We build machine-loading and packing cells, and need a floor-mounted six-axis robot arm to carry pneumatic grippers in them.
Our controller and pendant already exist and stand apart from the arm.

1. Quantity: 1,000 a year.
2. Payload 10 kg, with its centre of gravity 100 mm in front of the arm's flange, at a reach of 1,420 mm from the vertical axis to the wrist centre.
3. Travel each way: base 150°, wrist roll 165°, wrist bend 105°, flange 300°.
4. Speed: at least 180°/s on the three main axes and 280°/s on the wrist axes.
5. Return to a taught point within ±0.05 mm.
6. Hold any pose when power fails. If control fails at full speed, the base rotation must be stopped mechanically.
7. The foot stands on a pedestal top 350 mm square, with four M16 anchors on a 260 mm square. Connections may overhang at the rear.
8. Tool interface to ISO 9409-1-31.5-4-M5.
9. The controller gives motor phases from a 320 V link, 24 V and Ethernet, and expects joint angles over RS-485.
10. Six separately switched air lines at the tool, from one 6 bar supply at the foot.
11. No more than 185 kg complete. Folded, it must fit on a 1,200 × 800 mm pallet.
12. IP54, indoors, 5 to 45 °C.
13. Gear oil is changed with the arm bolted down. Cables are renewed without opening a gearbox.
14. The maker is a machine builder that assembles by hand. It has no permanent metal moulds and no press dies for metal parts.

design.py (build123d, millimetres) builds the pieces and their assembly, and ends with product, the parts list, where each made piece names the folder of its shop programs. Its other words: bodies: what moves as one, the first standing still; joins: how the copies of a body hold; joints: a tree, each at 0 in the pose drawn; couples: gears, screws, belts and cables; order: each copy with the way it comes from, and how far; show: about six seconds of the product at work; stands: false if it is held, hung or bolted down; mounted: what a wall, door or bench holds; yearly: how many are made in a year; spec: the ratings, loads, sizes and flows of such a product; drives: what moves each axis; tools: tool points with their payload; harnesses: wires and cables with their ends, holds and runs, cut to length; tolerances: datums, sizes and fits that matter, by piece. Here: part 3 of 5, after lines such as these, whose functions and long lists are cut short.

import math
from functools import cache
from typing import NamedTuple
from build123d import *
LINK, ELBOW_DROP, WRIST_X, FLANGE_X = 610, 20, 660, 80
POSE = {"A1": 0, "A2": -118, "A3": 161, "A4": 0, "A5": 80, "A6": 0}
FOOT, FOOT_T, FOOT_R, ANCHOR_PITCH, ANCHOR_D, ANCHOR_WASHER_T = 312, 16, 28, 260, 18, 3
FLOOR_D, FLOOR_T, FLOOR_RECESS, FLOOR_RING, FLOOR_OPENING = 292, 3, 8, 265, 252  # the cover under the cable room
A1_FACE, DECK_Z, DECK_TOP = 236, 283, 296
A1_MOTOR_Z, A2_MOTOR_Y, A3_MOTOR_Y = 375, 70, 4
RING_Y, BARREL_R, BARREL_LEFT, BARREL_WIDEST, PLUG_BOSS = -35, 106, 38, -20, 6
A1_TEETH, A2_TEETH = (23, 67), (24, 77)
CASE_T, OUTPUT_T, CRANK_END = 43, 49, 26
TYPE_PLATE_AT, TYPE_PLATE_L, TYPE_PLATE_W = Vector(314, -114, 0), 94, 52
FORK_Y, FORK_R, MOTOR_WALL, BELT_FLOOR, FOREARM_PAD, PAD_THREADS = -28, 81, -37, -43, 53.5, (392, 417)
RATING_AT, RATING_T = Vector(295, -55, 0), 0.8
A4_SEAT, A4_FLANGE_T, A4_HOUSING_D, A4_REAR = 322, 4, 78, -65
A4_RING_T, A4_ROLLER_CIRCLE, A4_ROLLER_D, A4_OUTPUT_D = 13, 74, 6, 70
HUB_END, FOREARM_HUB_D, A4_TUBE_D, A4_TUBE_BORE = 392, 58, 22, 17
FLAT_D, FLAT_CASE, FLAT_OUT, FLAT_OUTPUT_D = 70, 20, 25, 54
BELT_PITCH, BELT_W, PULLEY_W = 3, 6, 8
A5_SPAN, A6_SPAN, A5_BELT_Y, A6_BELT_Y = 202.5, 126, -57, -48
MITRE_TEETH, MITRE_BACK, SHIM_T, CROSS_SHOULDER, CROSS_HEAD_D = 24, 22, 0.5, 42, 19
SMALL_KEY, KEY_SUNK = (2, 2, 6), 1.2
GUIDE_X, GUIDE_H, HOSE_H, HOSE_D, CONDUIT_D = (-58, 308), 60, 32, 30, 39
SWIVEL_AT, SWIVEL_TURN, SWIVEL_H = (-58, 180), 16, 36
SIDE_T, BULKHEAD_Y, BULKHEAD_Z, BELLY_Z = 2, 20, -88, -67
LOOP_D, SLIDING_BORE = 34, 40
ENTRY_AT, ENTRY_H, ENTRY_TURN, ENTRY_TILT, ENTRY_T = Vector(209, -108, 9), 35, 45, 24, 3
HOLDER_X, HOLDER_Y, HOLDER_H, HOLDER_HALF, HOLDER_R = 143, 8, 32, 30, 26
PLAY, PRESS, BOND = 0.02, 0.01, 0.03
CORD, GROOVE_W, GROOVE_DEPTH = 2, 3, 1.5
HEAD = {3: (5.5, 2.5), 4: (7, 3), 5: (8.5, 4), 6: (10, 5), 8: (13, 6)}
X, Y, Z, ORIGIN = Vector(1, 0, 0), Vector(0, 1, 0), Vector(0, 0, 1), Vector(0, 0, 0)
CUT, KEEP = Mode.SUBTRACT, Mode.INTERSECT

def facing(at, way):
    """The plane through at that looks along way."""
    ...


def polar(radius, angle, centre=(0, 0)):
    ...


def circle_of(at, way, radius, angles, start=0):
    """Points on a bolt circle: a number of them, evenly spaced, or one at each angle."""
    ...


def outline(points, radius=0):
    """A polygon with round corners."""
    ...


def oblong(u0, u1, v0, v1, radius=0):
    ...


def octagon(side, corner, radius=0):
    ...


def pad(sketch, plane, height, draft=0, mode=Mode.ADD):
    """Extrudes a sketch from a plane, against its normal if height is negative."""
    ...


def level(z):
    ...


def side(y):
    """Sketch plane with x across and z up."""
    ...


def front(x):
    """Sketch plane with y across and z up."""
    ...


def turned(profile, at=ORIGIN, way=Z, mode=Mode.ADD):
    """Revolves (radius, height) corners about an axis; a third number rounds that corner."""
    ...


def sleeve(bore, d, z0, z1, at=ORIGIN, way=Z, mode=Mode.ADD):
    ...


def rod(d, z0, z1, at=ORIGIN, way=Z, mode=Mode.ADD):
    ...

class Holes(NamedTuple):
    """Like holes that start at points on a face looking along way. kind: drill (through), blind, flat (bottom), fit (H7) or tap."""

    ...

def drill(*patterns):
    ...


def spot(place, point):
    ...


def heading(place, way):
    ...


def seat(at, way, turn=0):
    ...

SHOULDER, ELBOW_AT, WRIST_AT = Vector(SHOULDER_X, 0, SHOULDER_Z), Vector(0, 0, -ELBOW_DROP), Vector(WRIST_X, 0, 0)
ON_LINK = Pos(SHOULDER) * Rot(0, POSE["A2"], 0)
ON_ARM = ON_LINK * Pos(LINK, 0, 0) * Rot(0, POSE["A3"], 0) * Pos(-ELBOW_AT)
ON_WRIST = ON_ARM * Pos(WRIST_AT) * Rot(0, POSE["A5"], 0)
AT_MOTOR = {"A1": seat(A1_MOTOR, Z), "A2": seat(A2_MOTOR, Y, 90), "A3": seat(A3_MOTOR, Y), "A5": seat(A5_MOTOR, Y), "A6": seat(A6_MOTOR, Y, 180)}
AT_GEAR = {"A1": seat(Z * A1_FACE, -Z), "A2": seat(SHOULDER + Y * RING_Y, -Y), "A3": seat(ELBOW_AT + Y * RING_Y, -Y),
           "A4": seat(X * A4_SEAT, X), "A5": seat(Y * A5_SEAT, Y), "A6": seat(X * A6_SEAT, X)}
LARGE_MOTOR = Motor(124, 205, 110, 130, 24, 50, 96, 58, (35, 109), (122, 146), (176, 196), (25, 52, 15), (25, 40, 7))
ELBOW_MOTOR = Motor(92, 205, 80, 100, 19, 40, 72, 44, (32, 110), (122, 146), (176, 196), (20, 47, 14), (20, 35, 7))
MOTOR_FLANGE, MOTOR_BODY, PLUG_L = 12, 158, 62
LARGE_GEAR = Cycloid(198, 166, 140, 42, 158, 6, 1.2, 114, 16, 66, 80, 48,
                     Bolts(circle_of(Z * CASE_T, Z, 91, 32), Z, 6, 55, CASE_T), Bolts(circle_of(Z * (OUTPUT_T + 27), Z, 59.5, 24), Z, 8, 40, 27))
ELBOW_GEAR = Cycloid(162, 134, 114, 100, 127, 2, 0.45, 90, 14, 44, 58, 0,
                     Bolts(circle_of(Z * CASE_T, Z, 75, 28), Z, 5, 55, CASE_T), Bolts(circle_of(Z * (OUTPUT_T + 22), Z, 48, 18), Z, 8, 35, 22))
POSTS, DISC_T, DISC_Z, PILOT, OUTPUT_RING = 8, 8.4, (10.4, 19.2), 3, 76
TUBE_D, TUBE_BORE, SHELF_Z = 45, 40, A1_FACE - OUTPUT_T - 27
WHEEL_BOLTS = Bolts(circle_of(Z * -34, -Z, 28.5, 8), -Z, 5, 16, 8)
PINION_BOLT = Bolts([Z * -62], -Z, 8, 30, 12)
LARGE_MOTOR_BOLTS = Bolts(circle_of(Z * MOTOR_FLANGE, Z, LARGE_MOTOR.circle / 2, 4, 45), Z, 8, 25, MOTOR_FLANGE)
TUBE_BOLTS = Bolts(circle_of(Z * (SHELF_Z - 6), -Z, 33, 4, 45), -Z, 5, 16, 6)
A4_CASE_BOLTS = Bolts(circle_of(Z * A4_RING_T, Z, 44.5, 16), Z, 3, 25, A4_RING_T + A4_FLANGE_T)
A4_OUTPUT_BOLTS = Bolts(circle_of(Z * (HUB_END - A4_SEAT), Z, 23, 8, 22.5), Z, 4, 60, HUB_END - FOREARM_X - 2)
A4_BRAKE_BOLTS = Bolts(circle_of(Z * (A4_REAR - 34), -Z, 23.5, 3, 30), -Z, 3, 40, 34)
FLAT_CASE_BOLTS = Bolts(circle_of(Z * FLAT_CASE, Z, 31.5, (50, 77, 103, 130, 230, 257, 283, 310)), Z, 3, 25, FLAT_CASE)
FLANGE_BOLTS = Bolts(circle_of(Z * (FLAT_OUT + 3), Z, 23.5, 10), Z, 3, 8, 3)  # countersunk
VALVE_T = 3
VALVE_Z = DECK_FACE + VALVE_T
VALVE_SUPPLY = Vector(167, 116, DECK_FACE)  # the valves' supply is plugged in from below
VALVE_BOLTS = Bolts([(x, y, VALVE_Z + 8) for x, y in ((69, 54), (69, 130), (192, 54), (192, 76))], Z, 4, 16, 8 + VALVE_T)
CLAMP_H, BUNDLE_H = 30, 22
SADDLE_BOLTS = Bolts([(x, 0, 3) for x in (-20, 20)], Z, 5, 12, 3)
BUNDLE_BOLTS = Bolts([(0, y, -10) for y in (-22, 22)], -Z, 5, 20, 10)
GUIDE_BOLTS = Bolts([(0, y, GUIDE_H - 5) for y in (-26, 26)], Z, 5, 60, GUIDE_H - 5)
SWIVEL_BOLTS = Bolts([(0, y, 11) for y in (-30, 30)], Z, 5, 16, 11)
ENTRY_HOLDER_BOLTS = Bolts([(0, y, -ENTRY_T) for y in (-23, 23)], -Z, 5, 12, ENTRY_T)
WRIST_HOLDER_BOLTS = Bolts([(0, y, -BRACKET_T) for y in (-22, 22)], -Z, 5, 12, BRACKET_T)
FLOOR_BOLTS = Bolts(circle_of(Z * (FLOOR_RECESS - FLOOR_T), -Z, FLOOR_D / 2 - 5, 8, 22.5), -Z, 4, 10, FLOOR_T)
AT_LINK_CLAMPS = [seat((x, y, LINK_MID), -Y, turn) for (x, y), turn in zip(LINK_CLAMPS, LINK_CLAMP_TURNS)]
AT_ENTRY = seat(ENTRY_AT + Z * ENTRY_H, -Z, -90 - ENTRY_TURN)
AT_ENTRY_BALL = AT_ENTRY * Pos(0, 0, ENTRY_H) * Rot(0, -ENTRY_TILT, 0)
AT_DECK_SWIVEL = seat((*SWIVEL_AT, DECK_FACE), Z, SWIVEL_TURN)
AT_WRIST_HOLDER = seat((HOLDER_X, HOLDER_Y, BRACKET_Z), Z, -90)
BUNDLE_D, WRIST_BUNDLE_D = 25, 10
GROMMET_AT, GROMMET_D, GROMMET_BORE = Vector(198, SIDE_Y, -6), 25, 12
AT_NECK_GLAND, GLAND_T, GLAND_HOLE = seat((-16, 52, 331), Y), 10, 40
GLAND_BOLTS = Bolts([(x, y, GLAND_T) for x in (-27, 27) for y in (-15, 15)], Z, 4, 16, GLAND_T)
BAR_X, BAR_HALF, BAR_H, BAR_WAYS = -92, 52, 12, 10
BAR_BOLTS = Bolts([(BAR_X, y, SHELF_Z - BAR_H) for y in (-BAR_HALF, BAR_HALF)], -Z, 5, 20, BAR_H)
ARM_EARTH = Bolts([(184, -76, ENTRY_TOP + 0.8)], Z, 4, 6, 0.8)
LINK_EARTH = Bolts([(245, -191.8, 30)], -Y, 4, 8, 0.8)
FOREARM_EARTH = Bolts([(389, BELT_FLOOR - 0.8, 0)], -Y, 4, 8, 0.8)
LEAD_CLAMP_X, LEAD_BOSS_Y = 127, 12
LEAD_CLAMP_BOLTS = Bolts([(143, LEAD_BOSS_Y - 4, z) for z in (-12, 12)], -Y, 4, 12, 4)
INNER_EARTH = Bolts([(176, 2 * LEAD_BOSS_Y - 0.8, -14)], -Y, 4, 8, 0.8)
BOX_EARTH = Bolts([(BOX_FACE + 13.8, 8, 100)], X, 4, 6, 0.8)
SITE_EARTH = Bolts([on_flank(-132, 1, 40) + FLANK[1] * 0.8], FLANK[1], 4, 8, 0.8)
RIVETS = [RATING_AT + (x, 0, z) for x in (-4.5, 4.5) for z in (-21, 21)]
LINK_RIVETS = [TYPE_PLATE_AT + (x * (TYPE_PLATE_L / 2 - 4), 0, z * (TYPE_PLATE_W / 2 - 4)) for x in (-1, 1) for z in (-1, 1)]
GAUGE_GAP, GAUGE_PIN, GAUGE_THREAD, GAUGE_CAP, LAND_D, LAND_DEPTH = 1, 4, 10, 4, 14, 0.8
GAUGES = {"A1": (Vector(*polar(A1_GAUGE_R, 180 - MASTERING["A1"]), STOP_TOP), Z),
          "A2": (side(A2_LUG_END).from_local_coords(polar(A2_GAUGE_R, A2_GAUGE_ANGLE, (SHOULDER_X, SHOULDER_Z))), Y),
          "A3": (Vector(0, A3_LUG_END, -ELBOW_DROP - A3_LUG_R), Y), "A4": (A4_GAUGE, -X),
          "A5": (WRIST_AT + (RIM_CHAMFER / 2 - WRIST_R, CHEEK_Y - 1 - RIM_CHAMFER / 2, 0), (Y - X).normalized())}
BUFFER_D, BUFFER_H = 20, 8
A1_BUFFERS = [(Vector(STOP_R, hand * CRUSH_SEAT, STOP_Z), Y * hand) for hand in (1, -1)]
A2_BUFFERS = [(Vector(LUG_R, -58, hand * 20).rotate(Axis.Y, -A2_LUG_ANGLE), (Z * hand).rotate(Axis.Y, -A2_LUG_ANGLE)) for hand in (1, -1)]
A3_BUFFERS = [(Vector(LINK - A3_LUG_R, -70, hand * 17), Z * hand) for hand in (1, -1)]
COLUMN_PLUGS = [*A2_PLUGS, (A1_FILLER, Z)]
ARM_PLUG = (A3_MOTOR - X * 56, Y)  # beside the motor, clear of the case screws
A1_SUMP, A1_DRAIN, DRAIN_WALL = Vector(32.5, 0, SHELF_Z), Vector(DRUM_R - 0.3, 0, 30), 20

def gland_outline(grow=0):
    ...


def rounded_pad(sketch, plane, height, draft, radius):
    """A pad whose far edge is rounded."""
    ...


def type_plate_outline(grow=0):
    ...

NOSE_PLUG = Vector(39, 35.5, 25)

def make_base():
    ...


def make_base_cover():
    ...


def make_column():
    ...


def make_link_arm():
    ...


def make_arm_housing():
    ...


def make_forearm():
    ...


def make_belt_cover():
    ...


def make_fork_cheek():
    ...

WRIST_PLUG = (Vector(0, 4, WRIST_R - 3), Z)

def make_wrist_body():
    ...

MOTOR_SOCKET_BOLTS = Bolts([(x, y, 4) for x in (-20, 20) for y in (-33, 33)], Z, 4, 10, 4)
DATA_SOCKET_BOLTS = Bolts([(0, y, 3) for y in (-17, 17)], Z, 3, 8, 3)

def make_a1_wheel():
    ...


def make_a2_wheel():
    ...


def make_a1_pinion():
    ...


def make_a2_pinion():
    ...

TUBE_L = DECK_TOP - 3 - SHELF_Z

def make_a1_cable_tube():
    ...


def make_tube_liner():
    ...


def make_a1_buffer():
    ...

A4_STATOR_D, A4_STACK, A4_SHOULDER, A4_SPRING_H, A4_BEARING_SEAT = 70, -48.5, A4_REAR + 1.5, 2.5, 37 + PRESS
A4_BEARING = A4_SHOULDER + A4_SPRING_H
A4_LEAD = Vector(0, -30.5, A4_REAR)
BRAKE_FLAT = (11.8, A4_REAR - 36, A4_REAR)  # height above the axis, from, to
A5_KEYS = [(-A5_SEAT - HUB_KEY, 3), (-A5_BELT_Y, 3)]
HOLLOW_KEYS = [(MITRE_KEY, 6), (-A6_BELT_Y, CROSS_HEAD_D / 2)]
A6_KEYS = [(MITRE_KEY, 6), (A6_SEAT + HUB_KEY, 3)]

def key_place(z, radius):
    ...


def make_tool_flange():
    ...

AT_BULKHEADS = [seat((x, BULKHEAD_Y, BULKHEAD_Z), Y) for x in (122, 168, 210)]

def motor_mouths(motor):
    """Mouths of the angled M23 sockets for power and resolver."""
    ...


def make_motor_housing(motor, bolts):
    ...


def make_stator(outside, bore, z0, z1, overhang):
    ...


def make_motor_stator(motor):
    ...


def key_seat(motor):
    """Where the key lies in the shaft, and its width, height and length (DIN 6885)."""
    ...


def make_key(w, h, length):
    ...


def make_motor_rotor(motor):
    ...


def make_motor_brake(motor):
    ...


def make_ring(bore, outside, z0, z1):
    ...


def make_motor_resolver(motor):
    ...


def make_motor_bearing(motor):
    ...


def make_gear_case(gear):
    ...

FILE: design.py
def make_gear_carrier(gear):
    r = gear.output_d / 2
    with BuildPart() as carrier:
        sleeve(gear.journal + 0.1, gear.output_d, -2, 10)
        turned([(gear.journal / 2 + 0.05, 28), (r, 28), (r, CASE_T + 1), (r - PLAY / 2, CASE_T + 2), (r - PLAY / 2, OUTPUT_T - 0.5), (r - 0.5, OUTPUT_T),
                (gear.bore / 2, OUTPUT_T), (gear.bore / 2, 39), (gear.journal / 2 + 0.05, 39)])
        with Locations((0, 0, 19)):
            with PolarLocations(gear.post_circle / 2, POSTS):
                Cylinder(gear.post_d / 2, 18)
        sleeve(OUTPUT_RING, OUTPUT_RING + 5.4, OUTPUT_T - 1.5, OUTPUT_T, mode=CUT)
        drill(gear.output_bolts.tapped())
    return carrier.part


def make_gear_crank(gear):
    with BuildPart() as crank:
        rod(gear.journal, -CRANK_END, 38)
        for hand, z in zip((1, -1), DISC_Z):
            rod(gear.cam, z - 0.3, z + DISC_T + 0.3 * (hand < 0), (hand * gear.throw, 0, 0))
        if gear.bore:
            rod(gear.bore, -CRANK_END, 38, mode=CUT)
            drill(WHEEL_BOLTS.tapped())
        else:
            rod(ELBOW_MOTOR.shaft, -CRANK_END, 3, mode=CUT)
            pad(oblong(0, 12.3, -3, 3), level(-CRANK_END), CRANK_END + 3, mode=CUT)
    return crank.part


def make_gear_disc(gear):
    """One lobe fewer than the case has pins."""

    def flank(t):
        r, e, n = gear.pin_circle / 2, gear.throw, gear.pins
        path = Vector(polar(r, t)) - Vector(polar(e, n * t))
        return path - (Vector(polar(r, t)) - Vector(polar(e * n, n * t))).normalized() * (gear.pin_d / 2 + 0.1)

    step = 360 / (gear.pins - 1)
    lobes = [Edge.make_spline([flank(step * (k + f)) for f in (0, 0.04, 0.12, 0.28, 0.5, 0.72, 0.88, 0.96, 1)]) for k in range(gear.pins - 1)]
    with BuildPart() as disc:
        pad(Face(Wire(lobes)), level(0), DISC_T)
        drill(Holes([Z * DISC_T], Z, gear.cam + 0.1, DISC_T), Holes(circle_of(Z * DISC_T, Z, gear.post_circle / 2, POSTS), Z, gear.post_d + 2 * gear.throw + 0.2, DISC_T))
    return disc.part


def make_main_race(gear, outer):
    """A ring of an angular-contact main bearing."""
    a, b = gear.output_d / 2, gear.pin_circle / 2 + 1
    with BuildPart() as race:
        turned([(b, 0), (b, 9), (b - 2.4, 9), (a + 2.6, 0)] if outer else [(a, 0), (a + 2.5, 0), (b - 2.5, 9), (a, 9)])
    return race.part


def make_shaft_seal(shaft, outside, width):
    a, b = shaft / 2, outside / 2
    with BuildPart() as seal:
        turned([(b, 0), (b, width), (a + 1, width), (a + 1, width - 2), (a - 0.4, 2), (a - 0.4, 1.2), (a + 1, 0.5), (a + 2.5, 0.5), (a + 2.5, width - 1.5), (b - 1.5, width - 1.5), (b - 1.5, 0)])
    return seal.part


def gear_motion(gear, output):
    """Places of the carrier, the crank and both discs when the output has turned so far in its case."""
    crank = Rot(0, 0, (1 - gear.pins) * output)
    discs = [Pos(spot(crank, (hand * gear.throw, 0, z))) * Rot(0, 0, output + 90 - 90 * hand) for hand, z in zip((1, -1), DISC_Z)]
    return Rot(0, 0, output), crank, discs


# ======== Bought: strain wave units and the parts of the A4 motor
# The wave generators are oval and the splines toothed; both are drawn round, without lip seals and grease, and the wrist's units without rollers


def roller_track(gap):
    """From the rear of the A4 bearing to its front, with the half of the rollers' track that each ring has."""
    r, middle, reach = A4_ROLLER_CIRCLE / 2 + gap, A4_RING_T / 2, A4_ROLLER_D / math.sqrt(2)
    return [(r, 0.5), (r, middle - reach), (r + math.copysign(reach, gap), middle), (r, middle + reach), (r, A4_RING_T)]


def make_a4_gear_case():
    with BuildPart() as case:
        turned([(17.05, -25.5), (36.5, -25.5), (37, -25), (37, 0), (47.5, 0), (47.5, A4_RING_T), *roller_track(0.05)[::-1], (31, 0.5), (31, -6), (25.5, -6), (25.5, -15),
                (30, -15), (30, -19), (17.05, -19)])
        drill(A4_CASE_BOLTS.clear(A4_RING_T))
    return case.part


def make_a4_gear_output():
    r = A4_OUTPUT_D / 2
    with BuildPart() as output:
        turned([(13.05, 19), (13.05, 4), (24.6, 4), (24.6, -15), (25.4, -15), (25.4, 1), (A4_ROLLER_CIRCLE / 2 - 0.05, 1), *roller_track(-0.05)[1:], (r, A4_RING_T), (r, 18.5), (r - 0.5, 19)])
        drill(A4_OUTPUT_BOLTS.tapped())
    return output.part


def make_a4_rollers():
    r, middle, reach = A4_ROLLER_CIRCLE / 2, A4_RING_T / 2, A4_ROLLER_D / math.sqrt(2)
    with BuildPart() as rollers:
        turned([(r - reach, middle), (r, middle - reach), (r + reach, middle), (r, middle + reach)])
    return rollers.part


def make_a4_wave_generator():
    with BuildPart() as wave:
        turned([(10.5, -32.5), (17, -32.5), (17, -14), (24.5, -14), (24.5, -7), (13, -7), (13, 17), (10.5, 17)])
    return wave.part


def make_wave_spring(bore, outside, height):
    t, steps = 0.4, 24
    with BuildPart() as spring:
        rims = [Edge.make_spline([Vector(*polar(d / 2, 360 * k / steps), (height - t) / 2 + ((height - t) / 2 + 0.1) * math.cos(3 * math.tau * k / steps)) for k in range(steps)], periodic=True)
                for d in (bore, outside)]
        extrude(Face.make_surface_from_curves(*rims), t, dir=Z)
    return spring.part


def make_a4_stator():
    with BuildPart() as stator:
        add(make_stator(A4_STATOR_D - 0.04, 51, A4_STACK, A4_STACK + 10, 5))
        rod(4.5, -2, 13, A4_LEAD)
    return stator.part


def make_a4_brake():
    with BuildPart() as brake:
        sleeve(30, 54, A4_REAR - 20, A4_REAR)
        rod(42, A4_REAR - 6.3, A4_REAR - 2.7, mode=CUT)
        drill(A4_BRAKE_BOLTS.clear())
    return brake.part


def brake_spline(grow=0):
    return outline([polar(r + grow, 30 * k + a) for k in range(12) for r, a in ((13.7, -10), (14.7, -5), (14.7, 5), (13.7, 10))])


def make_a4_brake_hub():
    with BuildPart() as hub:
        rod(27, A4_REAR - 14, A4_BEARING)
        pad(brake_spline(), level(A4_REAR - 9), 8)
        rod(25.04, A4_REAR - 14, A4_BEARING, mode=CUT)
        pad(oblong(BRAKE_FLAT[0] + 0.02, 12.6, -4.5, 4.5), level(A4_REAR - 14), 13)
    return hub.part


def make_a4_brake_disc():
    """It floats on the hub's spline, and is drawn released."""
    with BuildPart() as disc:
        rod(41, A4_REAR - 6, A4_REAR - 3)
        pad(brake_spline(0.04), level(A4_REAR - 9), 8, mode=CUT)
    return disc.part


def make_a4_resolver():
    with BuildPart() as resolver:
        sleeve(35, 54, A4_REAR - 34, A4_REAR - 20)
        drill(A4_BRAKE_BOLTS.clear())
    return resolver.part


INPUT_BEARING = (15, 21, 0.6, 4.6)  # bore, outside, from, to


def make_flat_gear_case():
    r, out = FLAT_D / 2, FLAT_OUTPUT_D / 2 + 0.05
    _, outside, front_z, back = INPUT_BEARING
    with BuildPart() as case:
        turned([(9.5, 0), (r - 0.5, 0), (r, 0.5), (r, FLAT_CASE), (out, FLAT_CASE), (out, 18), (out + 1.5, 16.5), (out, 15), (out, 11.5), (25.5, 11.5), (25.5, back), (outside / 2, back),
                (outside / 2, front_z), (9.5, front_z)])
        drill(FLAT_CASE_BOLTS.clear())
    return case.part


def make_flat_gear_output():
    r = FLAT_OUTPUT_D / 2
    with BuildPart() as output:
        turned([(0, 13), (24.6, 13), (24.6, 5.5), (25.4, 5.5), (25.4, 13), (r, 13), (r, 15), (r + 1.5, 16.5), (r, 18), (r, FLAT_OUT - 0.4), (r - 0.4, FLAT_OUT), (20, FLAT_OUT), (20, FLAT_OUT - 4), (0, FLAT_OUT - 4)])
        drill(FLANGE_BOLTS.tapped())
    return output.part


def keyed_bore(d):
    rod(d, -30, 30, mode=CUT)
    pad(oblong(0, d / 2 + 1, -SMALL_KEY[0] / 2, SMALL_KEY[0] / 2), level(-30), 60, mode=CUT)


def make_flat_wave_generator():
    r, back = INPUT_BEARING[0] / 2 - 0.02, INPUT_BEARING[3] + 0.05
    with BuildPart() as wave:
        turned([(0, -8), (7, -8), (7, 0), (r, 0.5), (r, back), (8.5, back), (8.5, 5.5), (24.5, 5.5), (24.5, 11.5), (0, 11.5)])
        keyed_bore(6)
    return wave.part


# ======== Bought: mitre gears, pulleys and belts


def make_mitre_gear():
    """Module 1, with the apex of its cones at the origin."""
    r = MITRE_TEETH / 2
    tooth = [(r - 1.65, -4.8), (r, -3.45), (r + 1.5, -1.4), (r + 1.5, 1.4), (r, 3.45), (r - 1.65, 4.8)]
    corners = [polar(radius, 360 * k / MITRE_TEETH + a) for k in range(MITRE_TEETH) for radius, a in tooth]
    with BuildPart() as gear:
        add(Solid.make_loft([Wire.make_polygon([(x * f, y * f, r * f) for x, y in corners]) for f in (0.6, 1.3)], ruled=True))
        turned([(6, 10.2), (8.2, 10.2), (10.4, 8), (13.2, 10.8), (10.2, 13.8), (6, 13.8)], mode=KEEP)
        turned([(6, 13), (9.5, 13), (9.5, 19.5), (8.3, 19.5), (8.3, MITRE_BACK - SHIM_T), (6, MITRE_BACK - SHIM_T)])
        keyed_bore(12)
    return gear.part


def pulley_r(teeth):
    return teeth * BELT_PITCH / math.tau - 0.38


def make_pulley(teeth, bore, flanged):
    r = pulley_r(teeth)
    with BuildPart() as pulley:
        with BuildSketch():
            Circle(r)
            with PolarLocations(r - 0.3, teeth):
                Circle(0.98, mode=CUT)
        extrude(amount=PULLEY_W / 2, both=True)
        for z in (-PULLEY_W / 2, PULLEY_W / 2 - 0.7) if flanged else ():
            rod(2 * r + 4, z, z + 0.7)
        keyed_bore(bore)
    return pulley.part


def make_belt(teeth, span):
    """Round the motor's pulley at the origin and the wrist's at x = span."""
    # The belt is toothed all round; teeth are drawn on its straight runs only
    a, b = pulley_r(teeth[0]), pulley_r(teeth[1])
    lean = math.degrees(math.asin((b - a) / span))

    def loop(grow):
        near, far = ([polar(r + grow, hand * (90 + lean), (x, 0)) for hand in (1, -1)] for r, x in ((a, 0), (b, span)))
        return Face(Wire([Edge.make_three_point_arc(near[0], (-a - grow, 0), near[1]), Edge.make_line(near[1], far[1]),
                          Edge.make_three_point_arc(far[1], (span + b + grow, 0), far[0]), Edge.make_line(far[0], near[0])]))

    with BuildPart() as belt:
        with BuildSketch():
            add(loop(1.2))
            add(loop(0), mode=CUT)
            with Locations([polar(s, hand * lean, polar(a - 0.25, hand * (90 + lean))) for s in range(9, int(span) - 8, BELT_PITCH) for hand in (1, -1)]):
                Circle(0.9)
        extrude(amount=BELT_W / 2, both=True)
    return belt.part


# ======== Bought: standard parts


def hexagon(across, z0, z1, mode=Mode.ADD):
    pad(outline([polar(across / math.sqrt(3), 60 * k) for k in range(6)]), level(z0), z1 - z0, mode=mode)


@cache
def make_screw(size, length):
    head, key = HEAD[size]
    with BuildPart() as screw:
        turned([(0, -length), (0.4 * size, -length), (size / 2, 0.1 * size - length), (size / 2, 0), (head / 2, 0), (head / 2, 0.9 * size), (0.45 * head, size), (0, size)])
        hexagon(key, 0.45 * size, size, CUT)
    return screw.part


def make_sunk_screw(size, length):
    head = 1.12 * size
    with BuildPart() as screw:
        turned([(0, -length), (0.4 * size, -length), (size / 2, 0.1 * size - length), (size / 2, size / 2 - head), (head, 0), (0, 0)])
        hexagon(2 * size / 3, -0.37 * size, 0, CUT)
    return screw.part


def make_set_screw(size, length):
    with BuildPart() as screw:
        turned([(0, -length), (size / 2 - 0.35, -length), (size / 2, 0.35 - length), (size / 2, 0), (0, 0)])
        hexagon(size / 2, -0.38 * length, 0, CUT)
    return screw.part


def make_diamond_pin(d, length, nose):
    """Its nose bears on two lands across x, so it clocks a spigot without fighting it."""
    with BuildPart() as pin:
        rod(d + PRESS, nose, length)
        turned([(0, 0), (d / 2 - 0.4, 0), (d / 2 - 0.01, 0.8), (d / 2 - 0.01, nose), (0, nose)])
        for hand in (1, -1):
            pad(outline([(-d / 2, hand * 0.15 * d), (0, hand * 0.44 * d), (d / 2, hand * 0.15 * d), (d / 2, hand * d), (-d / 2, hand * d)]), level(0), nose, mode=CUT)
    return pin.part


def make_anchor_screw():
    """What lies below the floor is left out"""
    with BuildPart() as screw:
        rod(16, -FOOT_T - ANCHOR_WASHER_T, 0)
        hexagon(24, 0, 10)
        turned([(11.5, 10), (14, 10), (14, 8.5)], mode=CUT)
    return screw.part


def make_nut(size, across, height, insert=0):
    with BuildPart() as nut:
        hexagon(across, 0, height)
        if insert:
            turned([(0, height), (0.47 * across, height), (0.4 * across, height + insert), (0, height + insert)])
        rod(size, 0, height + insert, mode=CUT)
    return nut.part


def make_inner_ring(bore, outside, width):
    return make_ring(bore, bore + 0.32 * (outside - bore), 0, width)


def make_outer_ring(bore, outside, width):
    return make_ring(bore + 0.32 * (outside - bore) + 0.1, outside, 0, width)


def make_o_ring(bore):
    with BuildPart() as ring:
        Torus((bore + CORD) / 2, CORD / 2)
    return ring.part


def make_laid_o_ring(line):
    """As it lies in its groove."""
    with BuildPart() as ring:
        with BuildSketch(Plane(line.wire() @ 0, z_dir=line.wire() % 0)):
            Circle(CORD / 2)
        sweep(path=line.wire())
    return ring.part


def make_stud(d, height, thread, length, edge, key=0):
    """A round head on a threaded stud: buffers, plugs and caps."""
    with BuildPart() as stud:
        turned([(0, -length), (thread / 2, -length), (thread / 2, 0), (d / 2, 0), (d / 2, height, edge), (0, height)])
        if key:
            hexagon(key, height - 3, height, CUT)
    return stud.part


def make_standoff():
    with BuildPart() as standoff:
        hexagon(5.5, -8, 0)
        rod(3, -14, -8)
        rod(3, -6, 0, mode=CUT)
    return standoff.part


def make_cartridge():
    """A sprung pin in a threaded sleeve, and the cap over the probe's thread. The face that it looks at lies on z = 0."""
    sleeve_z = GAUGE_GAP + GAUGE_PIN
    cap_z = sleeve_z + GAUGE_THREAD
    with BuildPart() as cartridge:
        turned([(0, GAUGE_GAP), (1.25, GAUGE_GAP + 1.5), (1.25, sleeve_z), (4, sleeve_z), (4, cap_z), (5, cap_z), (5, cap_z + GAUGE_CAP, 1), (0, cap_z + GAUGE_CAP)])
    return cartridge.part


def make_rating_plate():
    with BuildPart() as plate:
        pad(Pos(RATING_AT.X, 0) * oblong(-7.5, 7.5, -24, 24, 1.5), side(RATING_AT.Y), RATING_T)
        drill(Holes(RIVETS, Y, 2.2, RATING_T))
    return plate.part


def make_type_plate():
    with BuildPart() as plate:
        pad(type_plate_outline(), side(TYPE_PLATE_AT.Y), -RATING_T)
        drill(Holes(LINK_RIVETS, -Y, 2.2, RATING_T))
    return plate.part


# Cable entries: each is slit, closes round the laid cables, and has a gel lining that fills the gaps between them; drawn shut with one bore


def make_grommet():
    bore, neck = GROMMET_BORE / 2, GROMMET_D / 2
    with BuildPart() as grommet:
        turned([(bore, -3, 1), (neck + 3, -3, 1), (neck + 3, 0), (neck, 0), (neck, SIDE_T), (neck + 3, SIDE_T), (neck + 3, SIDE_T + 3, 1), (bore, SIDE_T + 3, 1)])
    return grommet.part


def make_gland_frame():
    with BuildPart() as frame:
        pad(gland_outline(), level(0), GLAND_T)
        turned([(0, 0), (23.2, 0), (23.2, 1.6), (17, 1.6), (17, GLAND_T), (0, GLAND_T)], mode=CUT)
        drill(GLAND_BOLTS.clear())
    return frame.part


def make_gland_insert():
    """Its flange is squeezed by a fifth between the frame and the column."""
    with BuildPart() as insert:
        turned([(BUNDLE_D / 2, -0.2), (22.8, -0.2), (22.8, 1.8), (17, 1.8), (17, GLAND_T + 1, 1), (BUNDLE_D / 2, GLAND_T + 1, 1)])
    return insert.part


def make_tube_bush():
    with BuildPart() as bush:
        turned([(WRIST_BUNDLE_D / 2, -10, 1), (A4_TUBE_BORE / 2 + 0.1, -10), (A4_TUBE_BORE / 2 + 0.1, 0), (10.5, 0), (10.5, 2), (WRIST_BUNDLE_D / 2, 2, 1)])
    return bush.part


def make_guide_bush():
    with BuildPart() as bush:
        turned([(7, -8, 0.8), (A4_TUBE_BORE / 2 + 0.1, -8), (A4_TUBE_BORE / 2 + 0.1, -2), (9.2, 0), (11, 0), (11, 4), (7, 4, 3.5)])
    return bush.part


def make_lead_clamp():
    with BuildPart() as clamp:
        pad(oblong(LEAD_CLAMP_X - 6, LEAD_CLAMP_X + 22, -18, 18, 4), side(LEAD_BOSS_Y), LEAD_CLAMP_BOLTS.grip)
        pad(oblong(-10, LEAD_BOSS_Y - 1, -10, 10, 5), front(LEAD_CLAMP_X - 6), 12)
        turned([(0, -7), (WRIST_BUNDLE_D / 2 + 3, -7), (WRIST_BUNDLE_D / 2, -4), (WRIST_BUNDLE_D / 2, 4), (WRIST_BUNDLE_D / 2 + 3, 7), (0, 7)], X * LEAD_CLAMP_X, X, CUT)
        drill(LEAD_CLAMP_BOLTS.clear())
    return clamp.part


BAR_PINS = [Vector(BAR_X - 5, 7 * (k - (BAR_WAYS - 1) / 2), SHELF_Z - 7) for k in range(BAR_WAYS)]


def make_earth_bar():
    with BuildPart() as bar:
        pad(oblong(BAR_X - 5, BAR_X + 5, -BAR_HALF - 6, BAR_HALF + 6, 1), level(SHELF_Z - BAR_H), BAR_H - 3)
        for p in BAR_BOLTS.tapped().points:
            rod(10, -3, 0, p)
        for p in BAR_PINS:
            rod(4.2, 0, 1.5, (BAR_X, p.Y, SHELF_Z - BAR_H), -Z)  # clamp screw
        drill(BAR_BOLTS.clear(), Holes(BAR_PINS, -X, 3.4, 8))
    return bar.part


ELBOW_OUT = 15


def make_drain_elbow(thread_d, height, free=0):
    """A push-in elbow for a 6 mm hose, which leaves along x. One with a taper thread seals in the thread, and its collar stands free of the face."""
    with BuildPart() as elbow:
        turned([(0, -6), (thread_d / 2, -6), (thread_d / 2, free), (thread_d / 2 + 2, free), (thread_d / 2 + 2, free + 4), (5, free + 4), (5, height + 5.5, 2), (0, height + 5.5)])
        rod(9.6, 0, ELBOW_OUT, Z * height, X)
        rod(4, -6, height + 2.5, mode=CUT)
        rod(3.8, 0, ELBOW_OUT, Z * height, X, CUT)
    return elbow.part


# ======== Bought: connectors and air fittings. The panel's face or the socket's mouth lies on z = 0

COUPLING_L = 50
MOTOR_CONTACTS = [(5 * i - 12.5, 5.5 * j - 16.5) for j in range(7) for i in range(6)]
EARTH_CONTACT = Vector(0, 20, -16)


def make_round_plug():
    with BuildPart() as plug:
        turned([(0, -8), (10, -8), (10, 0), (13.5, 0), (13.5, 16), (12, 17), (12, 20), (13, 21), (13, 40), (11.5, 42), (11.5, 50), (8, PLUG_L), (0, PLUG_L)])
        hexagon(23.5, 46, 56)
    return plug.part


def make_bulkhead_coupling():
    with BuildPart() as coupling:
        rod(20, -12, 0)
        hexagon(27, 0, 4)
        rod(20, 4, 9)
    return coupling.part


def make_coupling_plug():
    with BuildPart() as plug:
        turned([(0, 0), (10, 0), (10, -4.5), (13.5, -4.5), (13.5, 12), (12, 13), (12, 16), (13, 17), (13, 34), (9, 38), (9, 44), (6, COUPLING_L), (0, COUPLING_L)])
        hexagon(19, 39, 46)
    return plug.part


def make_coupling_cap():
    with BuildPart() as cap:
        turned([(0, 0), (10, 0), (10, -4.5), (12.5, -4.5), (12.5, 6, 1.5), (0, 6)])
    return cap.part


def make_motor_socket():
    with BuildPart() as socket:
        pad(oblong(-27, 27, -39, 39, 5), level(0), 4)
        pad(oblong(-22, 22, -28, 28, 5), level(4), 12)
        pad(oblong(-19, 19, -25, 25, 3), level(8), 8, mode=CUT)
        pad(oblong(-17, 17, -22, 22, 4), level(-16), 34)
        drill(Holes([(x, y, 18) for x, y in MOTOR_CONTACTS], Z, 2.6, 8), MOTOR_SOCKET_BOLTS.clear())
    return socket.part


def make_flange_socket(width):
    with BuildPart() as socket:
        pad(outline([(-6, -23), (6, -23), (width / 2 + 7, -10), (width / 2 + 7, 10), (6, 23), (-6, 23), (-width / 2 - 7, 10), (-width / 2 - 7, -10)], 3), level(0), 3)
        pad(oblong(-width / 2 - 3, width / 2 + 3, -11, 11, 4), level(3), 11)
        pad(oblong(-width / 2, width / 2, -9, 9, 4), level(-12), 12)
        pad(oblong(-width / 2, width / 2, -8, 8, 2), level(5), 9, mode=CUT)
        drill(DATA_SOCKET_BOLTS.clear())
    return socket.part


def make_round_socket(thread, across, d, height, mouth):
    with BuildPart() as socket:
        rod(thread, -12, 0)
        hexagon(across, 0, 5)
        turned([(0, 5), (d / 2, 5), (d / 2, height, 1), (0, height)])
        rod(mouth, height - 4, height, mode=CUT)
    return socket.part


def make_network_socket():
    with BuildPart() as socket:
        rod(20, -12, 0)
        pad(octagon(32, 7, 2), level(0), 5)
        pad(oblong(-12, 12, -11, 11, 4), level(5), 24)
        pad(oblong(-8, 8, -7, 7, 1), level(24), 5, mode=CUT)
    return socket.part


AIR_OUT, AIR_IN = 18, -16


def make_air_fitting(blanked=False):
    with BuildPart() as fitting:
        rod(16, AIR_IN, 0)
        hexagon(21, 0, 6)
        turned([(0, 6), (8, 6), (8, 15), (6.5, 15), (6.5, AIR_OUT), (0, AIR_OUT)])
        rod(6, AIR_IN, 0 if blanked else AIR_OUT, mode=CUT)
    return fitting.part


# ======== Bought: the dress pack's clamps, balls, spring and valves
# Clamps, guides, holders and balls are two halves that close round their lines; each is drawn shut, as one piece

PLAIN_BORE = [(CONDUIT_D / 2, -14), (CONDUIT_D / 2, 14)]
STEPPED_BORE = [(CONDUIT_D / 2, -14), (CONDUIT_D / 2, 2), (LOOP_D / 2, 2), (LOOP_D / 2, 14)]
FLARED_BORE = [(SLIDING_BORE / 2 + 4, -14), (SLIDING_BORE / 2, -4), (SLIDING_BORE / 2, 4), (SLIDING_BORE / 2 + 4, 14)]
ENTRY_BALL_R, DECK_BALL_R, WRIST_BALL_R, DECK_COLLAR_D, WRIST_COLLAR_D, CLASP_T = 26, 23.5, 21.5, 40, 33, 1.2


def make_conduit_clamp(bolts, bore):
    """bore: the corners of its section, as radius and place along the conduit."""
    with BuildPart() as clamp:
        turned([(0, -14), (27, -14), (27, -11), (29, -10), (29, 10), (27, 11), (27, 14), (0, 14)], Z * CLAMP_H, X)
        if bolts is SADDLE_BOLTS:
            pad(oblong(-27, 27, -11, 11, 3), level(0), 8)
        else:
            pad(outline([(-40, 0), (40, 0), (40, 12), (28, 12), (26, CLAMP_H), (-26, CLAMP_H), (-28, 12), (-40, 12)]), front(-13), 26)
        pad(oblong(-7, 7, CLAMP_H + 24, CLAMP_H + 31, 2), front(-9), 18)  # latch
        turned([(0, -14), *bore, (0, 14)], Z * CLAMP_H, X, CUT)
        drill(bolts.clear(), bolts.seats(40))
    return clamp.part


def make_conduit_holder():
    """The socket of the ball joint in which the conduit ends at the arm."""
    with BuildPart() as holder:
        with BuildSketch(front(-11)) as block:
            add(oblong(-32, 32, 0, ENTRY_H + 31))
            fillet(block.vertices().group_by(Axis.Y)[-1], 9)
        extrude(amount=22)
        fillet(holder.edges().filter_by(Axis.X, reverse=True).filter_by_position(Axis.Z, 1, 100), 1.5)
        for hand in (1, -1):
            pad(oblong(-12, 12, ENTRY_H - 0.5, ENTRY_H + 0.5), side(hand * 32), hand, mode=CUT)  # seam of its halves
        with Locations((0, 0, ENTRY_H)):
            Sphere(ENTRY_BALL_R, rotation=(0, 90, 0), mode=CUT)
        drill(ENTRY_HOLDER_BOLTS.tapped())
    return holder.part


def make_conduit_ball():
    with BuildPart() as ball:
        Sphere(ENTRY_BALL_R - 0.05, rotation=(0, 90, 0))
        sleeve(LOOP_D, 60, -18, 18, way=X, mode=KEEP)
    return ball.part


def make_bundle_clamp():
    with BuildPart() as clamp:
        pad(oblong(-12, 12, -30, 30, 4), level(0), 2 * BUNDLE_H - 2)
        rod(BUNDLE_D, -20, 20, Z * BUNDLE_H, X, CUT)
        drill(BUNDLE_BOLTS.tapped())
    return clamp.part


def make_hose_guide():
    with BuildPart() as guide:
        pad(oblong(-14, 14, -35, 35, 3), level(0), GUIDE_H)
        pad(oblong(-9, 9, -32, 32, 4), level(GUIDE_H), -5, mode=CUT)
        pad(oblong(-2, 2, -18, 18), level(GUIDE_H - 5), 4)
        # Each mouth is a seat for the spring or its ball
        mouth = [(0, 14), (SPRING_SEAT_D / 2, 14), (SPRING_SEAT_D / 2, 14 - SPRING_SEAT_H), (HOSE_D / 2 + 6, 14 - SPRING_SEAT_H), (HOSE_D / 2 + 4, 5)]
        turned([*[(r, -h) for r, h in mouth], *mouth[::-1]], Z * HOSE_H, X, CUT)
        drill(GUIDE_BOLTS.clear())
    return guide.part


def make_swivel_holder():
    with BuildPart() as holder:
        pad(oblong(-37, 37, 0, 2 * SWIVEL_H, 5), front(-19), 38)
        for x in (-19, 16):
            pad(oblong(-37, 37, 50, 2 * SWIVEL_H + 4, 8), front(x), 3)
        for hand in (1, -1):
            pad(oblong(-5.5, 5.5, hand * 24.5, hand * 40), level(11), 38, mode=CUT)
        with Locations((0, 0, SWIVEL_H)):
            Sphere(DECK_BALL_R, rotation=(0, 90, 0), mode=CUT)
        rod(40, -20, 20, Z * SWIVEL_H, X, CUT)
        drill(SWIVEL_BOLTS.clear(), SWIVEL_BOLTS.seats(70))
    return holder.part


def make_swivel_clasp():
    with BuildPart() as clasp:
        pad(oblong(-13, 13, 4, 2 * SWIVEL_H - 2, 5), side(37), -1.2)
        pad(oblong(-5.5, 5.5, 11, 49, 2), side(37), -1.2, mode=CUT)
    return clasp.part


def make_swivel_ball(radius, collar):
    """The ball on the hose's end, and the collar that grips the lines."""
    with BuildPart() as ball:
        Sphere(radius - 0.05, rotation=(0, 90, 0))
        turned([(0, 0), (14, 0), (14, 30), (collar / 2, 30, 2), (collar / 2, 54, 2), (0, 54)], way=X)
        turned([(0, -30), (HOSE_D / 2, -30), (HOSE_D / 2, 8), (11, 12), (11, 60), (0, 60)], way=X, mode=CUT)
    return ball.part


def holder_outline(grow=0):
    with BuildSketch() as arch:
        add(oblong(-HOLDER_HALF - grow, HOLDER_HALF + grow, 0, HOLDER_H + HOLDER_HALF + grow))
        fillet(arch.vertices().group_by(Axis.Y)[-1], HOLDER_R + grow)
    return arch.sketch


def make_wrist_holder():
    """An arch with a rim on each side; the clasp lies between the rims."""
    with BuildPart() as holder:
        pad(holder_outline(), front(-15), 30)
        fillet(holder.edges().filter_by(Axis.X, reverse=True).filter_by_position(Axis.Z, 1, 100), 2.5)
        pad(holder_outline(2) - holder_outline(-CLASP_T), front(-11.5), 23, mode=CUT)
        with Locations((0, 0, HOLDER_H)):
            Sphere(WRIST_BALL_R, rotation=(0, 90, 0), mode=CUT)
        rod(HOSE_D + 5, -20, 20, Z * HOLDER_H, X, CUT)
        drill(WRIST_HOLDER_BOLTS.tapped())
    return holder.part


def make_wrist_clasp():
    with BuildSketch() as tongue:
        add(oblong(-11, 11, 2, HOLDER_H + HOLDER_HALF - 5))
        fillet(tongue.vertices().group_by(Axis.Y)[-1], 10)
        add(oblong(-4, 4, 7, HOLDER_H + 9, 1.5), mode=CUT)
    with BuildPart() as clasp:
        pad(holder_outline() - holder_outline(-CLASP_T), front(-11), 22)
        pad(tongue.sketch, side(0), HOLDER_HALF + 1, mode=KEEP)
    return clasp.part


def make_hose_clip():
    """A worm-drive clip round the collar of the wrist's ball."""
    with BuildPart() as clip:
        sleeve(WRIST_COLLAR_D, WRIST_COLLAR_D + 1.4, 43, 52, way=X)
        pad(oblong(41.5, 53.5, -7, 7, 2), side(-WRIST_COLLAR_D / 2 - 0.2), 9)
        rod(7, -14, -7, (47.5, -WRIST_COLLAR_D / 2 - 5, 0))
    return clip.part


BALL_D, BALL_L = 56, 40
SPRING_D, SPRING_WIRE, SPRING_COILS = 44, 2.5, 16
SPRING_SEAT_D, SPRING_SEAT_H = 47.3, 4
SPRING_BALL_X = GUIDE_X[0] + 14 + BALL_L / 2
SPRING_FROM, SPRING_TO = SPRING_BALL_X + BALL_L / 2 + 10 - SPRING_SEAT_H, GUIDE_X[1] - 14 + SPRING_SEAT_H


def make_protector_ball(collar=0):
    with BuildPart() as ball:
        Sphere(BALL_D / 2)
        sleeve(HOSE_D, 70, -BALL_L / 2, BALL_L / 2, mode=KEEP)
        if collar:
            sleeve(HOSE_D, SPRING_SEAT_D + 4, 10, BALL_L / 2 + collar)
            rod(SPRING_SEAT_D, BALL_L / 2 + collar - SPRING_SEAT_H, BALL_L / 2 + collar, mode=CUT)
            sleeve(HOSE_D, SPRING_SEAT_D - 0.3, -BALL_L / 2 - SPRING_SEAT_H, -10)
        drill(Holes([(x, 30, 0) for x in (-22, 22)], Y, 6, 24))
    return ball.part


def make_return_spring():
    fitted, closed = SPRING_TO - SPRING_FROM, SPRING_WIRE + 0.5
    length = fitted - closed
    with BuildPart() as spring:
        with BuildLine():
            coil = Helix(length / SPRING_COILS, length, SPRING_D / 2, center=(0, 0, closed / 2))
        with BuildSketch(Plane(coil @ 0, z_dir=coil % 0)):
            Circle(SPRING_WIRE / 2)
        sweep(is_frenet=True)
        for z in (0, fitted - closed):
            sleeve(SPRING_D - closed, SPRING_D + closed, z, z + closed)  # closed and ground end coils
    return spring.part


# Manifold with six valves and a bus node. Its working ports look to the left; air inlet and the two exhausts look ahead
MANIFOLD_SIDE, MANIFOLD_END, MANIFOLD_H, NODE_H, PUSH_IN_L = 132, 181, 24, 38, 12
VALVE_PORTS = [Vector(84 + 11 * k, MANIFOLD_SIDE, VALVE_Z + 17) for k in range(6)]
SUPPLY_PORTS = [Vector(MANIFOLD_END, 108 + y, VALVE_Z + 11) for y in (0, -15, 15)]
VALVE_THREADS = [Holes(VALVE_PORTS, Y, 7, 6, "tap", 1), Holes(SUPPLY_PORTS, X, 10, 7, "tap", 1)]
BUS_SOCKET = Vector(168, 73, VALVE_Z + NODE_H)
VALVE_BUS = BUS_SOCKET + (0, 35, 26)
INLET_CORNER, INLET_WAY, INLET_L = SUPPLY_PORTS[0] + X * (PUSH_IN_L + 11), (-Z).rotate(Axis.X, 12), 20


def make_valve_terminal():
    with BuildPart() as valves:
        pad(outline([(63, 47), (198, 47), (198, 83), (MANIFOLD_END - 2, 83), (MANIFOLD_END - 2, 136), (63, 136)], 2), level(VALVE_Z), 8)
        pad(oblong(76, MANIFOLD_END, 48, MANIFOLD_SIDE, 1), level(VALVE_Z), MANIFOLD_H)
        # Each valve: pilot head, body and end cap
        for port in VALVE_PORTS:
            for y0, y1, height in ((58, 76, 18), (76.6, 112, 17), (112.6, 130, 9)):
                add(rounded_pad(oblong(port.X - 5.1, port.X + 5.1, y0, y1, 1.5), level(VALVE_Z + MANIFOLD_H), height, 0, 1))
        drill(*[Holes([(port.X, y, VALVE_Z + MANIFOLD_H + height) for port in VALVE_PORTS], Z, d, 1.5) for y, height, d in ((62, 18, 2), (70, 18, 4), (82, 17, 3.5), (118, 9, 3.5), (125, 9, 2))])
        # The bus node, with its lamps, lid screws and sockets
        add(rounded_pad(oblong(154, 187, 47, MANIFOLD_SIDE + 1, 4), level(VALVE_Z + MANIFOLD_H), NODE_H - MANIFOLD_H, 2, 2.5))
        drill(Holes([(163 + 5 * k, 100, BUS_SOCKET.Z) for k in range(4)], Z, 2.5, 0.8), Holes([(x, y, BUS_SOCKET.Z) for x in (160, 181) for y in (54, 126)], Z, 4, 1.5))
        turned([(0, 0), (8.5, 0), (8.5, 2), (7.5, 2), (7.5, 9), (6, 9), (6, 15), (0, 15)], BUS_SOCKET)
        rod(12, 0, VALVE_T, VALVE_SUPPLY)
        drill(VALVE_BOLTS.clear(), *VALVE_THREADS)
    return valves.part


def make_angled_plug():
    with BuildPart() as plug:
        turned([(0, 15), (6, 15), (6, 9), (8.5, 9), (9.5, 12), (9.5, 35, 4), (0, 35)], BUS_SOCKET)
        turned([(0, -35), (8, -35), (8, -12), (7, -11), (7, -4), (4.5, 0), (0, 0)], VALVE_BUS, Y)
    return plug.part

def make_push_in(hose, thread_d, d):
    """A straight push-in fitting with its release ring."""
    with BuildPart() as fitting:
        turned([(0, -5), (thread_d / 2, -5), (thread_d / 2, 0), (d / 2, 0), (d / 2, PUSH_IN_L - 3), (hose / 2 + 1, PUSH_IN_L - 3), (hose / 2 + 1, PUSH_IN_L - 1.5),
                (d / 2, PUSH_IN_L - 1.5), (d / 2, PUSH_IN_L), (0, PUSH_IN_L)])
        rod(hose, 2, PUSH_IN_L, mode=CUT)
        rod(hose - 2, -5, 2, mode=CUT)
    return fitting.part


def make_inlet_elbow():
    """Its stem sits in the supply fitting, and its mouth looks down past the valve plate."""
    with BuildPart() as elbow:
        turned([(0, -21), (4, -21), (4, -10), (5.5, -9), (5.5, 5.5, 3), (0, 5.5)], INLET_CORNER, X)
        turned([(0, 0), (5, 0), (5, 6), (6.5, 8), (6.5, INLET_L), (0, INLET_L)], INLET_CORNER, INLET_WAY)
        rod(6, -21, 3, INLET_CORNER, X, CUT)
        rod(5.6, 0, INLET_L, INLET_CORNER, INLET_WAY, CUT)
        rod(8, 9, INLET_L, INLET_CORNER, INLET_WAY, CUT)
    return elbow.part


def make_silencer():
    with BuildPart() as silencer:
        turned([(0, 2), (4, 2), (4, PUSH_IN_L + 1), (7, PUSH_IN_L + 1), (7, PUSH_IN_L + 25, 2), (0, PUSH_IN_L + 25)])
    return silencer.part


# The fittings at the loose ends of the tool's hoses. Each takes its hose at z = 0


def make_hose_union():
    """With a blanking plug in its free end."""
    with BuildPart() as union:
        half = [(5, 0), (5, 1.5), (3.2, 1.5), (3.2, 3), (4.8, 3), (4.8, 11), (3.8, 12)]
        turned([(0, 0), *half, *[(r, 28 - h) for r, h in half[::-1]], (2, 28), (2, 48), (0, 48)])
        rod(4, 0, 12, mode=CUT)
    return union.part


def make_hose_tee():
    with BuildPart() as tee:
        for way in (Z, -Z, X):
            turned([(0, 0), (4.8, 0), (4.8, 6), (6.2, 7), (6.2, 16), (4.2, 16), (4.2, 17.5), (6, 17.5), (6, 19), (0, 19)], Z * 19, way)
            rod(6, 7, 19, Z * 19, way, CUT)
    return tee.part


def make_quick_coupling():
    with BuildPart() as coupling:
        turned([(0, 0), (6, 0), (6, 9), (7.5, 9), (7.5, 20), (9, 21), (9, 29), (8.4, 30), (9, 31), (9, 39), (8, 40), (0, 40)])
        hexagon(17, 10, 17)
        rod(6, 0, 12, mode=CUT)
        rod(10, 26, 40, mode=CUT)
    return coupling.part


# ======== Assembly


def meshed(name, teeth):
    """The motor's rotor, turned so that its pinion meshes with the wheel."""
    motor, way = AT_MOTOR[name].position, heading(AT_MOTOR[name], Z)
    to_motor = facing(AT_GEAR[name].position, way).to_local_coords(motor)
    tooth = facing(ORIGIN, way).to_local_coords(heading(AT_CRANK[name], X))
    line = math.degrees(math.atan2(to_motor.Y, to_motor.X))
    return seat(motor, way, line + 180 + (180 + (line - math.degrees(math.atan2(tooth.Y, tooth.X))) * teeth[1]) / teeth[0])


FRAME = {"A1": Location(), "A2": Location(), "A3": ON_ARM, "A4": ON_ARM, "A5": ON_WRIST, "A6": ON_WRIST}
GEAR = {name: FRAME[name] * place for name, place in AT_GEAR.items()}
MOTOR = {name: (Location() if name in ("A1", "A2") else ON_ARM) * place for name, place in AT_MOTOR.items()}
MOTION = {"A1": gear_motion(LARGE_GEAR, 0), "A2": gear_motion(LARGE_GEAR, -POSE["A2"]), "A3": gear_motion(ELBOW_GEAR, POSE["A3"])}
AT_CARRIER, AT_CRANK = ({name: GEAR[name] * parts[k] for name, parts in MOTION.items()} for k in (0, 1))
AT_DISCS = {name: [GEAR[name] * disc for disc in parts[2]] for name, parts in MOTION.items()}
ROTOR = {"A1": meshed("A1", A1_TEETH), "A2": meshed("A2", A2_TEETH), "A3": AT_CRANK["A3"] * seat(Z * (RING_Y - A3_MOTOR_Y), -Z)}
MAIN, WRIST = ("A1", "A2"), ("A5", "A6")
RACES = (Pos(0, 0, 10) * Rot(180, 0, 0), Pos(0, 0, 28))
ACROSS, CROSS_SHAFT = ON_ARM * seat(WRIST_AT, -Y), ON_WRIST * seat(ORIGIN, -Y, -7 * 360 / MITRE_TEETH)
NOSE_SHAFT = ON_WRIST * seat(ORIGIN, X, 180 / MITRE_TEETH)
PULLEY = {"A5 motor": MOTOR["A5"] * Pos(0, 0, A5_BELT_Y - MOTOR_WALL), "A6 motor": MOTOR["A6"] * Pos(0, 0, A6_BELT_Y - MOTOR_WALL),
          "A5 wrist": ACROSS * Pos(0, 0, -A5_BELT_Y), "A6 wrist": CROSS_SHAFT * Pos(0, 0, -A6_BELT_Y)}
SHAFT_KEYS = [shaft * key_place(*key) for shaft, keys in ((ACROSS, A5_KEYS), (CROSS_SHAFT, HOLLOW_KEYS), (NOSE_SHAFT, A6_KEYS)) for key in keys]
CLAMPS, ENTRY, ENTRY_BALL = [ON_LINK * place for place in AT_LINK_CLAMPS], ON_ARM * AT_ENTRY, ON_ARM * AT_ENTRY_BALL
AT_TUBE_BUSH, AT_ADAPTER = ON_ARM * seat(X * HUB_END, X), ON_WRIST * seat(X * FLANGE_X, X)
CARTRIDGES = [(Location() if a in MAIN else ON_ARM) * seat(*gauge) for a, gauge in GAUGES.items()]
AT_SUMP_ELBOW, AT_FOOT_ELBOW, SUMP_DROP, FOOT_REACH = seat(A1_SUMP, -Z), seat(A1_DRAIN - X * DRAIN_WALL, -X, -90), 17, 12.5
EARTHS = {"Arm": (ARM_EARTH, ON_ARM), "Link": (LINK_EARTH, ON_LINK), "Forearm": (FOREARM_EARTH, ON_ARM), "Box": (BOX_EARTH, Location()), "Site": (SITE_EARTH, Location()),
          "Inner": (INNER_EARTH, ON_ARM)}
AT_EARTH = {name: bolts.places(frame)[0] for name, (bolts, frame) in EARTHS.items()}
SWIVEL_HOLDER, WRIST_HOLDER = ON_ARM * AT_DECK_SWIVEL, ON_WRIST * AT_WRIST_HOLDER
DECK_BALL, WRIST_BALL = SWIVEL_HOLDER * Pos(0, 0, SWIVEL_H), WRIST_HOLDER * Pos(0, 0, HOLDER_H)
PORT_FITTINGS, SUPPLY_FITTINGS = [ON_ARM * seat(p, Y) for p in VALVE_PORTS], [ON_ARM * seat(p, X) for p in SUPPLY_PORTS]
MOTOR_PLUGS = [MOTOR[name] * seat(mouth, -Z) for name, motor in (("A1", LARGE_MOTOR), ("A2", LARGE_MOTOR), ("A3", ELBOW_MOTOR)) for mouth in motor_mouths(motor)]
COUPLING_PLUGS = [ON_ARM * place * seat(Z * -12, -Z) for place in AT_BULKHEADS] + [ON_ARM * place * Pos(0, 0, 9) for place in AT_BULKHEADS[:2]]
LUG_BUFFERS, BUFFERS = [seat(*s) for s in A1_BUFFERS], [ON_LINK * seat(*s) for s in A2_BUFFERS + A3_BUFFERS]
OIL_PLUGS = [*[seat(*s) for s in COLUMN_PLUGS], ON_ARM * seat(*ARM_PLUG)]
PLATE_RIVETS = [frame * seat(p + way * RATING_T, way) for frame, points, way in ((ON_ARM, RIVETS, -Y), (ON_LINK, LINK_RIVETS, Y)) for p in points]
SMALL_PLUGS = [ON_WRIST * seat(NOSE_PLUG, Y), ON_WRIST * seat(*WRIST_PLUG)]
BALL_SPOTS = [((508, 198, -72), (13, 10, -12)), ((584, 221, -123), (18, -1, -8)), ((686, 182, -146), (16, -12, 0)), ((745, 114, -136), (9, -17, 3))]
HOSE_BALLS = [ON_ARM * seat(at, Vector(way).normalized()) for at, way in BALL_SPOTS]
# The tool's hoses end at the wrist in fittings, where a gripper would take them: size, colour, length, way, fitting, and the way that it points
TOOL_HOSES = [(6, "blue", 550, [(146, -130, 84), (158, -215, 62), (155, -255, -5), (135, -226, -26), (143, -162, -15), (184, -106, 6)], "Quick coupling-1", (4, 4, 9)),
              (6, "blue", 245, [(146, -125, 90), (152, -185, 72), (155, -218, 36)], "Hose tee-1", (0, -4, -9)),
              (4, "black", 430, [(134, -148, 92), (136, -210, 62), (134, -231, -5), (92, -203, -54), (52, -168, -78)], "Hose union-1", (-7, 5, -4)),
              (4, "black", 420, [(138, -176, 84), (144, -217, 32), (125, -215, -48), (124, -208, -100), (116, -210, -128)], "Hose union-2", (-4, -1, -9)),
              (4, "black", 335, [(140, -148, 88), (150, -212, 66), (168, -240, 18), (184, -238, -26)], "Hose union-3", (3, 2, -9)),
              (4, "black", 305, [(142, -160, 94), (174, -215, 47), (200, -219, 4)], "Hose union-4", (5, 0, -9))]
HOSE_ENDS = [ON_WRIST * seat(way[-1], Vector(tip).normalized()) for *_, way, _, tip in TOOL_HOSES]


def motor_bearings(name, motor):
    return [MOTOR[name] * Pos(0, 0, z) for z in (motor.front_bearing, motor.brake[1] + 1)]


if __name__ == "__main__":

    def screws(bolts, *frames):
        return [place * make_screw(bolts.size, bolts.length) for frame in frames or [Location()] for place in bolts.places(frame)]

    def each(piece, places):
        return [place * piece for place in places]

    assembly = Compound(children=[
        Pos(0, 0, 0) * make_base(),  # Base-1
        Pos(0, 0, 0) * make_column(),  # Column-1
        ON_LINK * make_link_arm(),  # Link arm-1
        ON_ARM * make_arm_housing(),  # Arm housing-1
        ON_ARM * make_forearm(),  # Forearm-1
        ON_ARM * make_belt_cover(),  # Belt cover-1
        ON_ARM * make_fork_cheek(),  # Fork cheek-1
        ON_WRIST * make_wrist_body(),  # Wrist body-1
        GEAR["A6"] * make_tool_flange(),  # Tool flange-1

        *each(make_gear_case(LARGE_GEAR), [GEAR[a] for a in MAIN]),  # Main reducer case
        *each(make_gear_carrier(LARGE_GEAR), [AT_CARRIER[a] for a in MAIN]),  # Main reducer carrier
        *each(make_gear_crank(LARGE_GEAR), [AT_CRANK[a] for a in MAIN]),  # Main reducer crank
        *each(make_gear_disc(LARGE_GEAR), [p for a in MAIN for p in AT_DISCS[a]]),  # Main reducer disc
        *each(make_main_race(LARGE_GEAR, True), [GEAR[a] * p for a in MAIN for p in RACES]),  # Main bearing outer ring
        *each(make_main_race(LARGE_GEAR, False), [GEAR[a] * p for a in MAIN for p in RACES]),  # Main bearing inner ring
        *each(make_shaft_seal(LARGE_GEAR.output_d, LARGE_GEAR.pin_circle + 2, 5), [GEAR[a] * Pos(0, 0, CASE_T - 5) for a in MAIN]),  # Main reducer seal
        *each(make_o_ring(LARGE_GEAR.spigot), [GEAR[a] * Pos(0, 0, -0.75) for a in MAIN]),  # Main case O-ring
        *each(make_o_ring(OUTPUT_RING), [GEAR[a] * Pos(0, 0, OUTPUT_T - 0.75) for a in MOTION]),  # Output O-ring
        *screws(LARGE_GEAR.case_bolts, GEAR["A1"], GEAR["A2"]),  # Main case screw
        *screws(LARGE_GEAR.output_bolts, AT_CARRIER["A1"], AT_CARRIER["A2"]),  # Main output screw
        AT_CRANK["A1"] * make_a1_wheel(),  # A1 gear wheel-1
        AT_CRANK["A2"] * make_a2_wheel(),  # A2 gear wheel-1
        *screws(WHEEL_BOLTS, AT_CRANK["A1"], AT_CRANK["A2"]),  # Gear wheel screw
        ROTOR["A1"] * make_a1_pinion(),  # A1 pinion-1
        ROTOR["A2"] * make_a2_pinion(),  # A2 pinion-1
        *screws(PINION_BOLT, ROTOR["A1"], ROTOR["A2"]),  # Pinion screw
        *each(make_key(*key_seat(LARGE_MOTOR)[1]), [ROTOR[a] * key_seat(LARGE_MOTOR)[0] for a in MAIN]),  # Pinion key
        *each(make_motor_housing(LARGE_MOTOR, LARGE_MOTOR_BOLTS), [MOTOR[a] for a in MAIN]),  # Main motor housing
        *each(make_motor_stator(LARGE_MOTOR), [MOTOR[a] for a in MAIN]),  # Main motor stator
        *each(make_motor_rotor(LARGE_MOTOR), [ROTOR[a] for a in MAIN]),  # Main motor rotor
        *each(make_motor_brake(LARGE_MOTOR), [MOTOR[a] for a in MAIN]),  # Main motor brake
        *each(make_motor_resolver(LARGE_MOTOR), [MOTOR[a] for a in MAIN]),  # Main motor resolver
        *each(make_motor_bearing(LARGE_MOTOR), [p for a in MAIN for p in motor_bearings(a, LARGE_MOTOR)]),  # Main motor bearing
        *each(make_shaft_seal(*LARGE_MOTOR.seal), [MOTOR[a] for a in MAIN]),  # Main motor seal
        *each(make_o_ring(LARGE_MOTOR.spigot), [MOTOR[a] * Pos(0, 0, -0.75) for a in MAIN]),  # Main motor O-ring
        *screws(LARGE_MOTOR_BOLTS, MOTOR["A1"], MOTOR["A2"]),  # Main motor screw
        Pos(0, 0, SHELF_Z) * make_a1_cable_tube(),  # A1 cable tube-1
        Pos(0, 0, SHELF_Z + 0.75) * make_o_ring(TUBE_D + 1),  # Tube O-ring-1
        Pos(0, 0, DECK_Z) * make_shaft_seal(TUBE_D, 62, 8),  # Tube shaft seal-1
        *screws(TUBE_BOLTS),  # Tube screw
        *each(make_tube_liner(), [seat(Z * (SHELF_Z + TUBE_L), Z), seat(Z * (SHELF_Z - 6), -Z)]),  # Tube liner
        Pos(0, 0, 0) * make_base_cover(),  # Base cover-1
        Pos(0, 0, FLOOR_RECESS + 0.75) * make_o_ring(FLOOR_RING),  # Base O-ring-1
        *screws(FLOOR_BOLTS),  # Base cover screw
        *each(make_a1_buffer(), LUG_BUFFERS),  # A1 buffer
        *each(make_stud(BUFFER_D, BUFFER_H, 6, 6, 3), BUFFERS),  # Stop buffer
        *each(make_ring(10.2, 13.9, 0, 1), OIL_PLUGS),  # Oil sealing ring
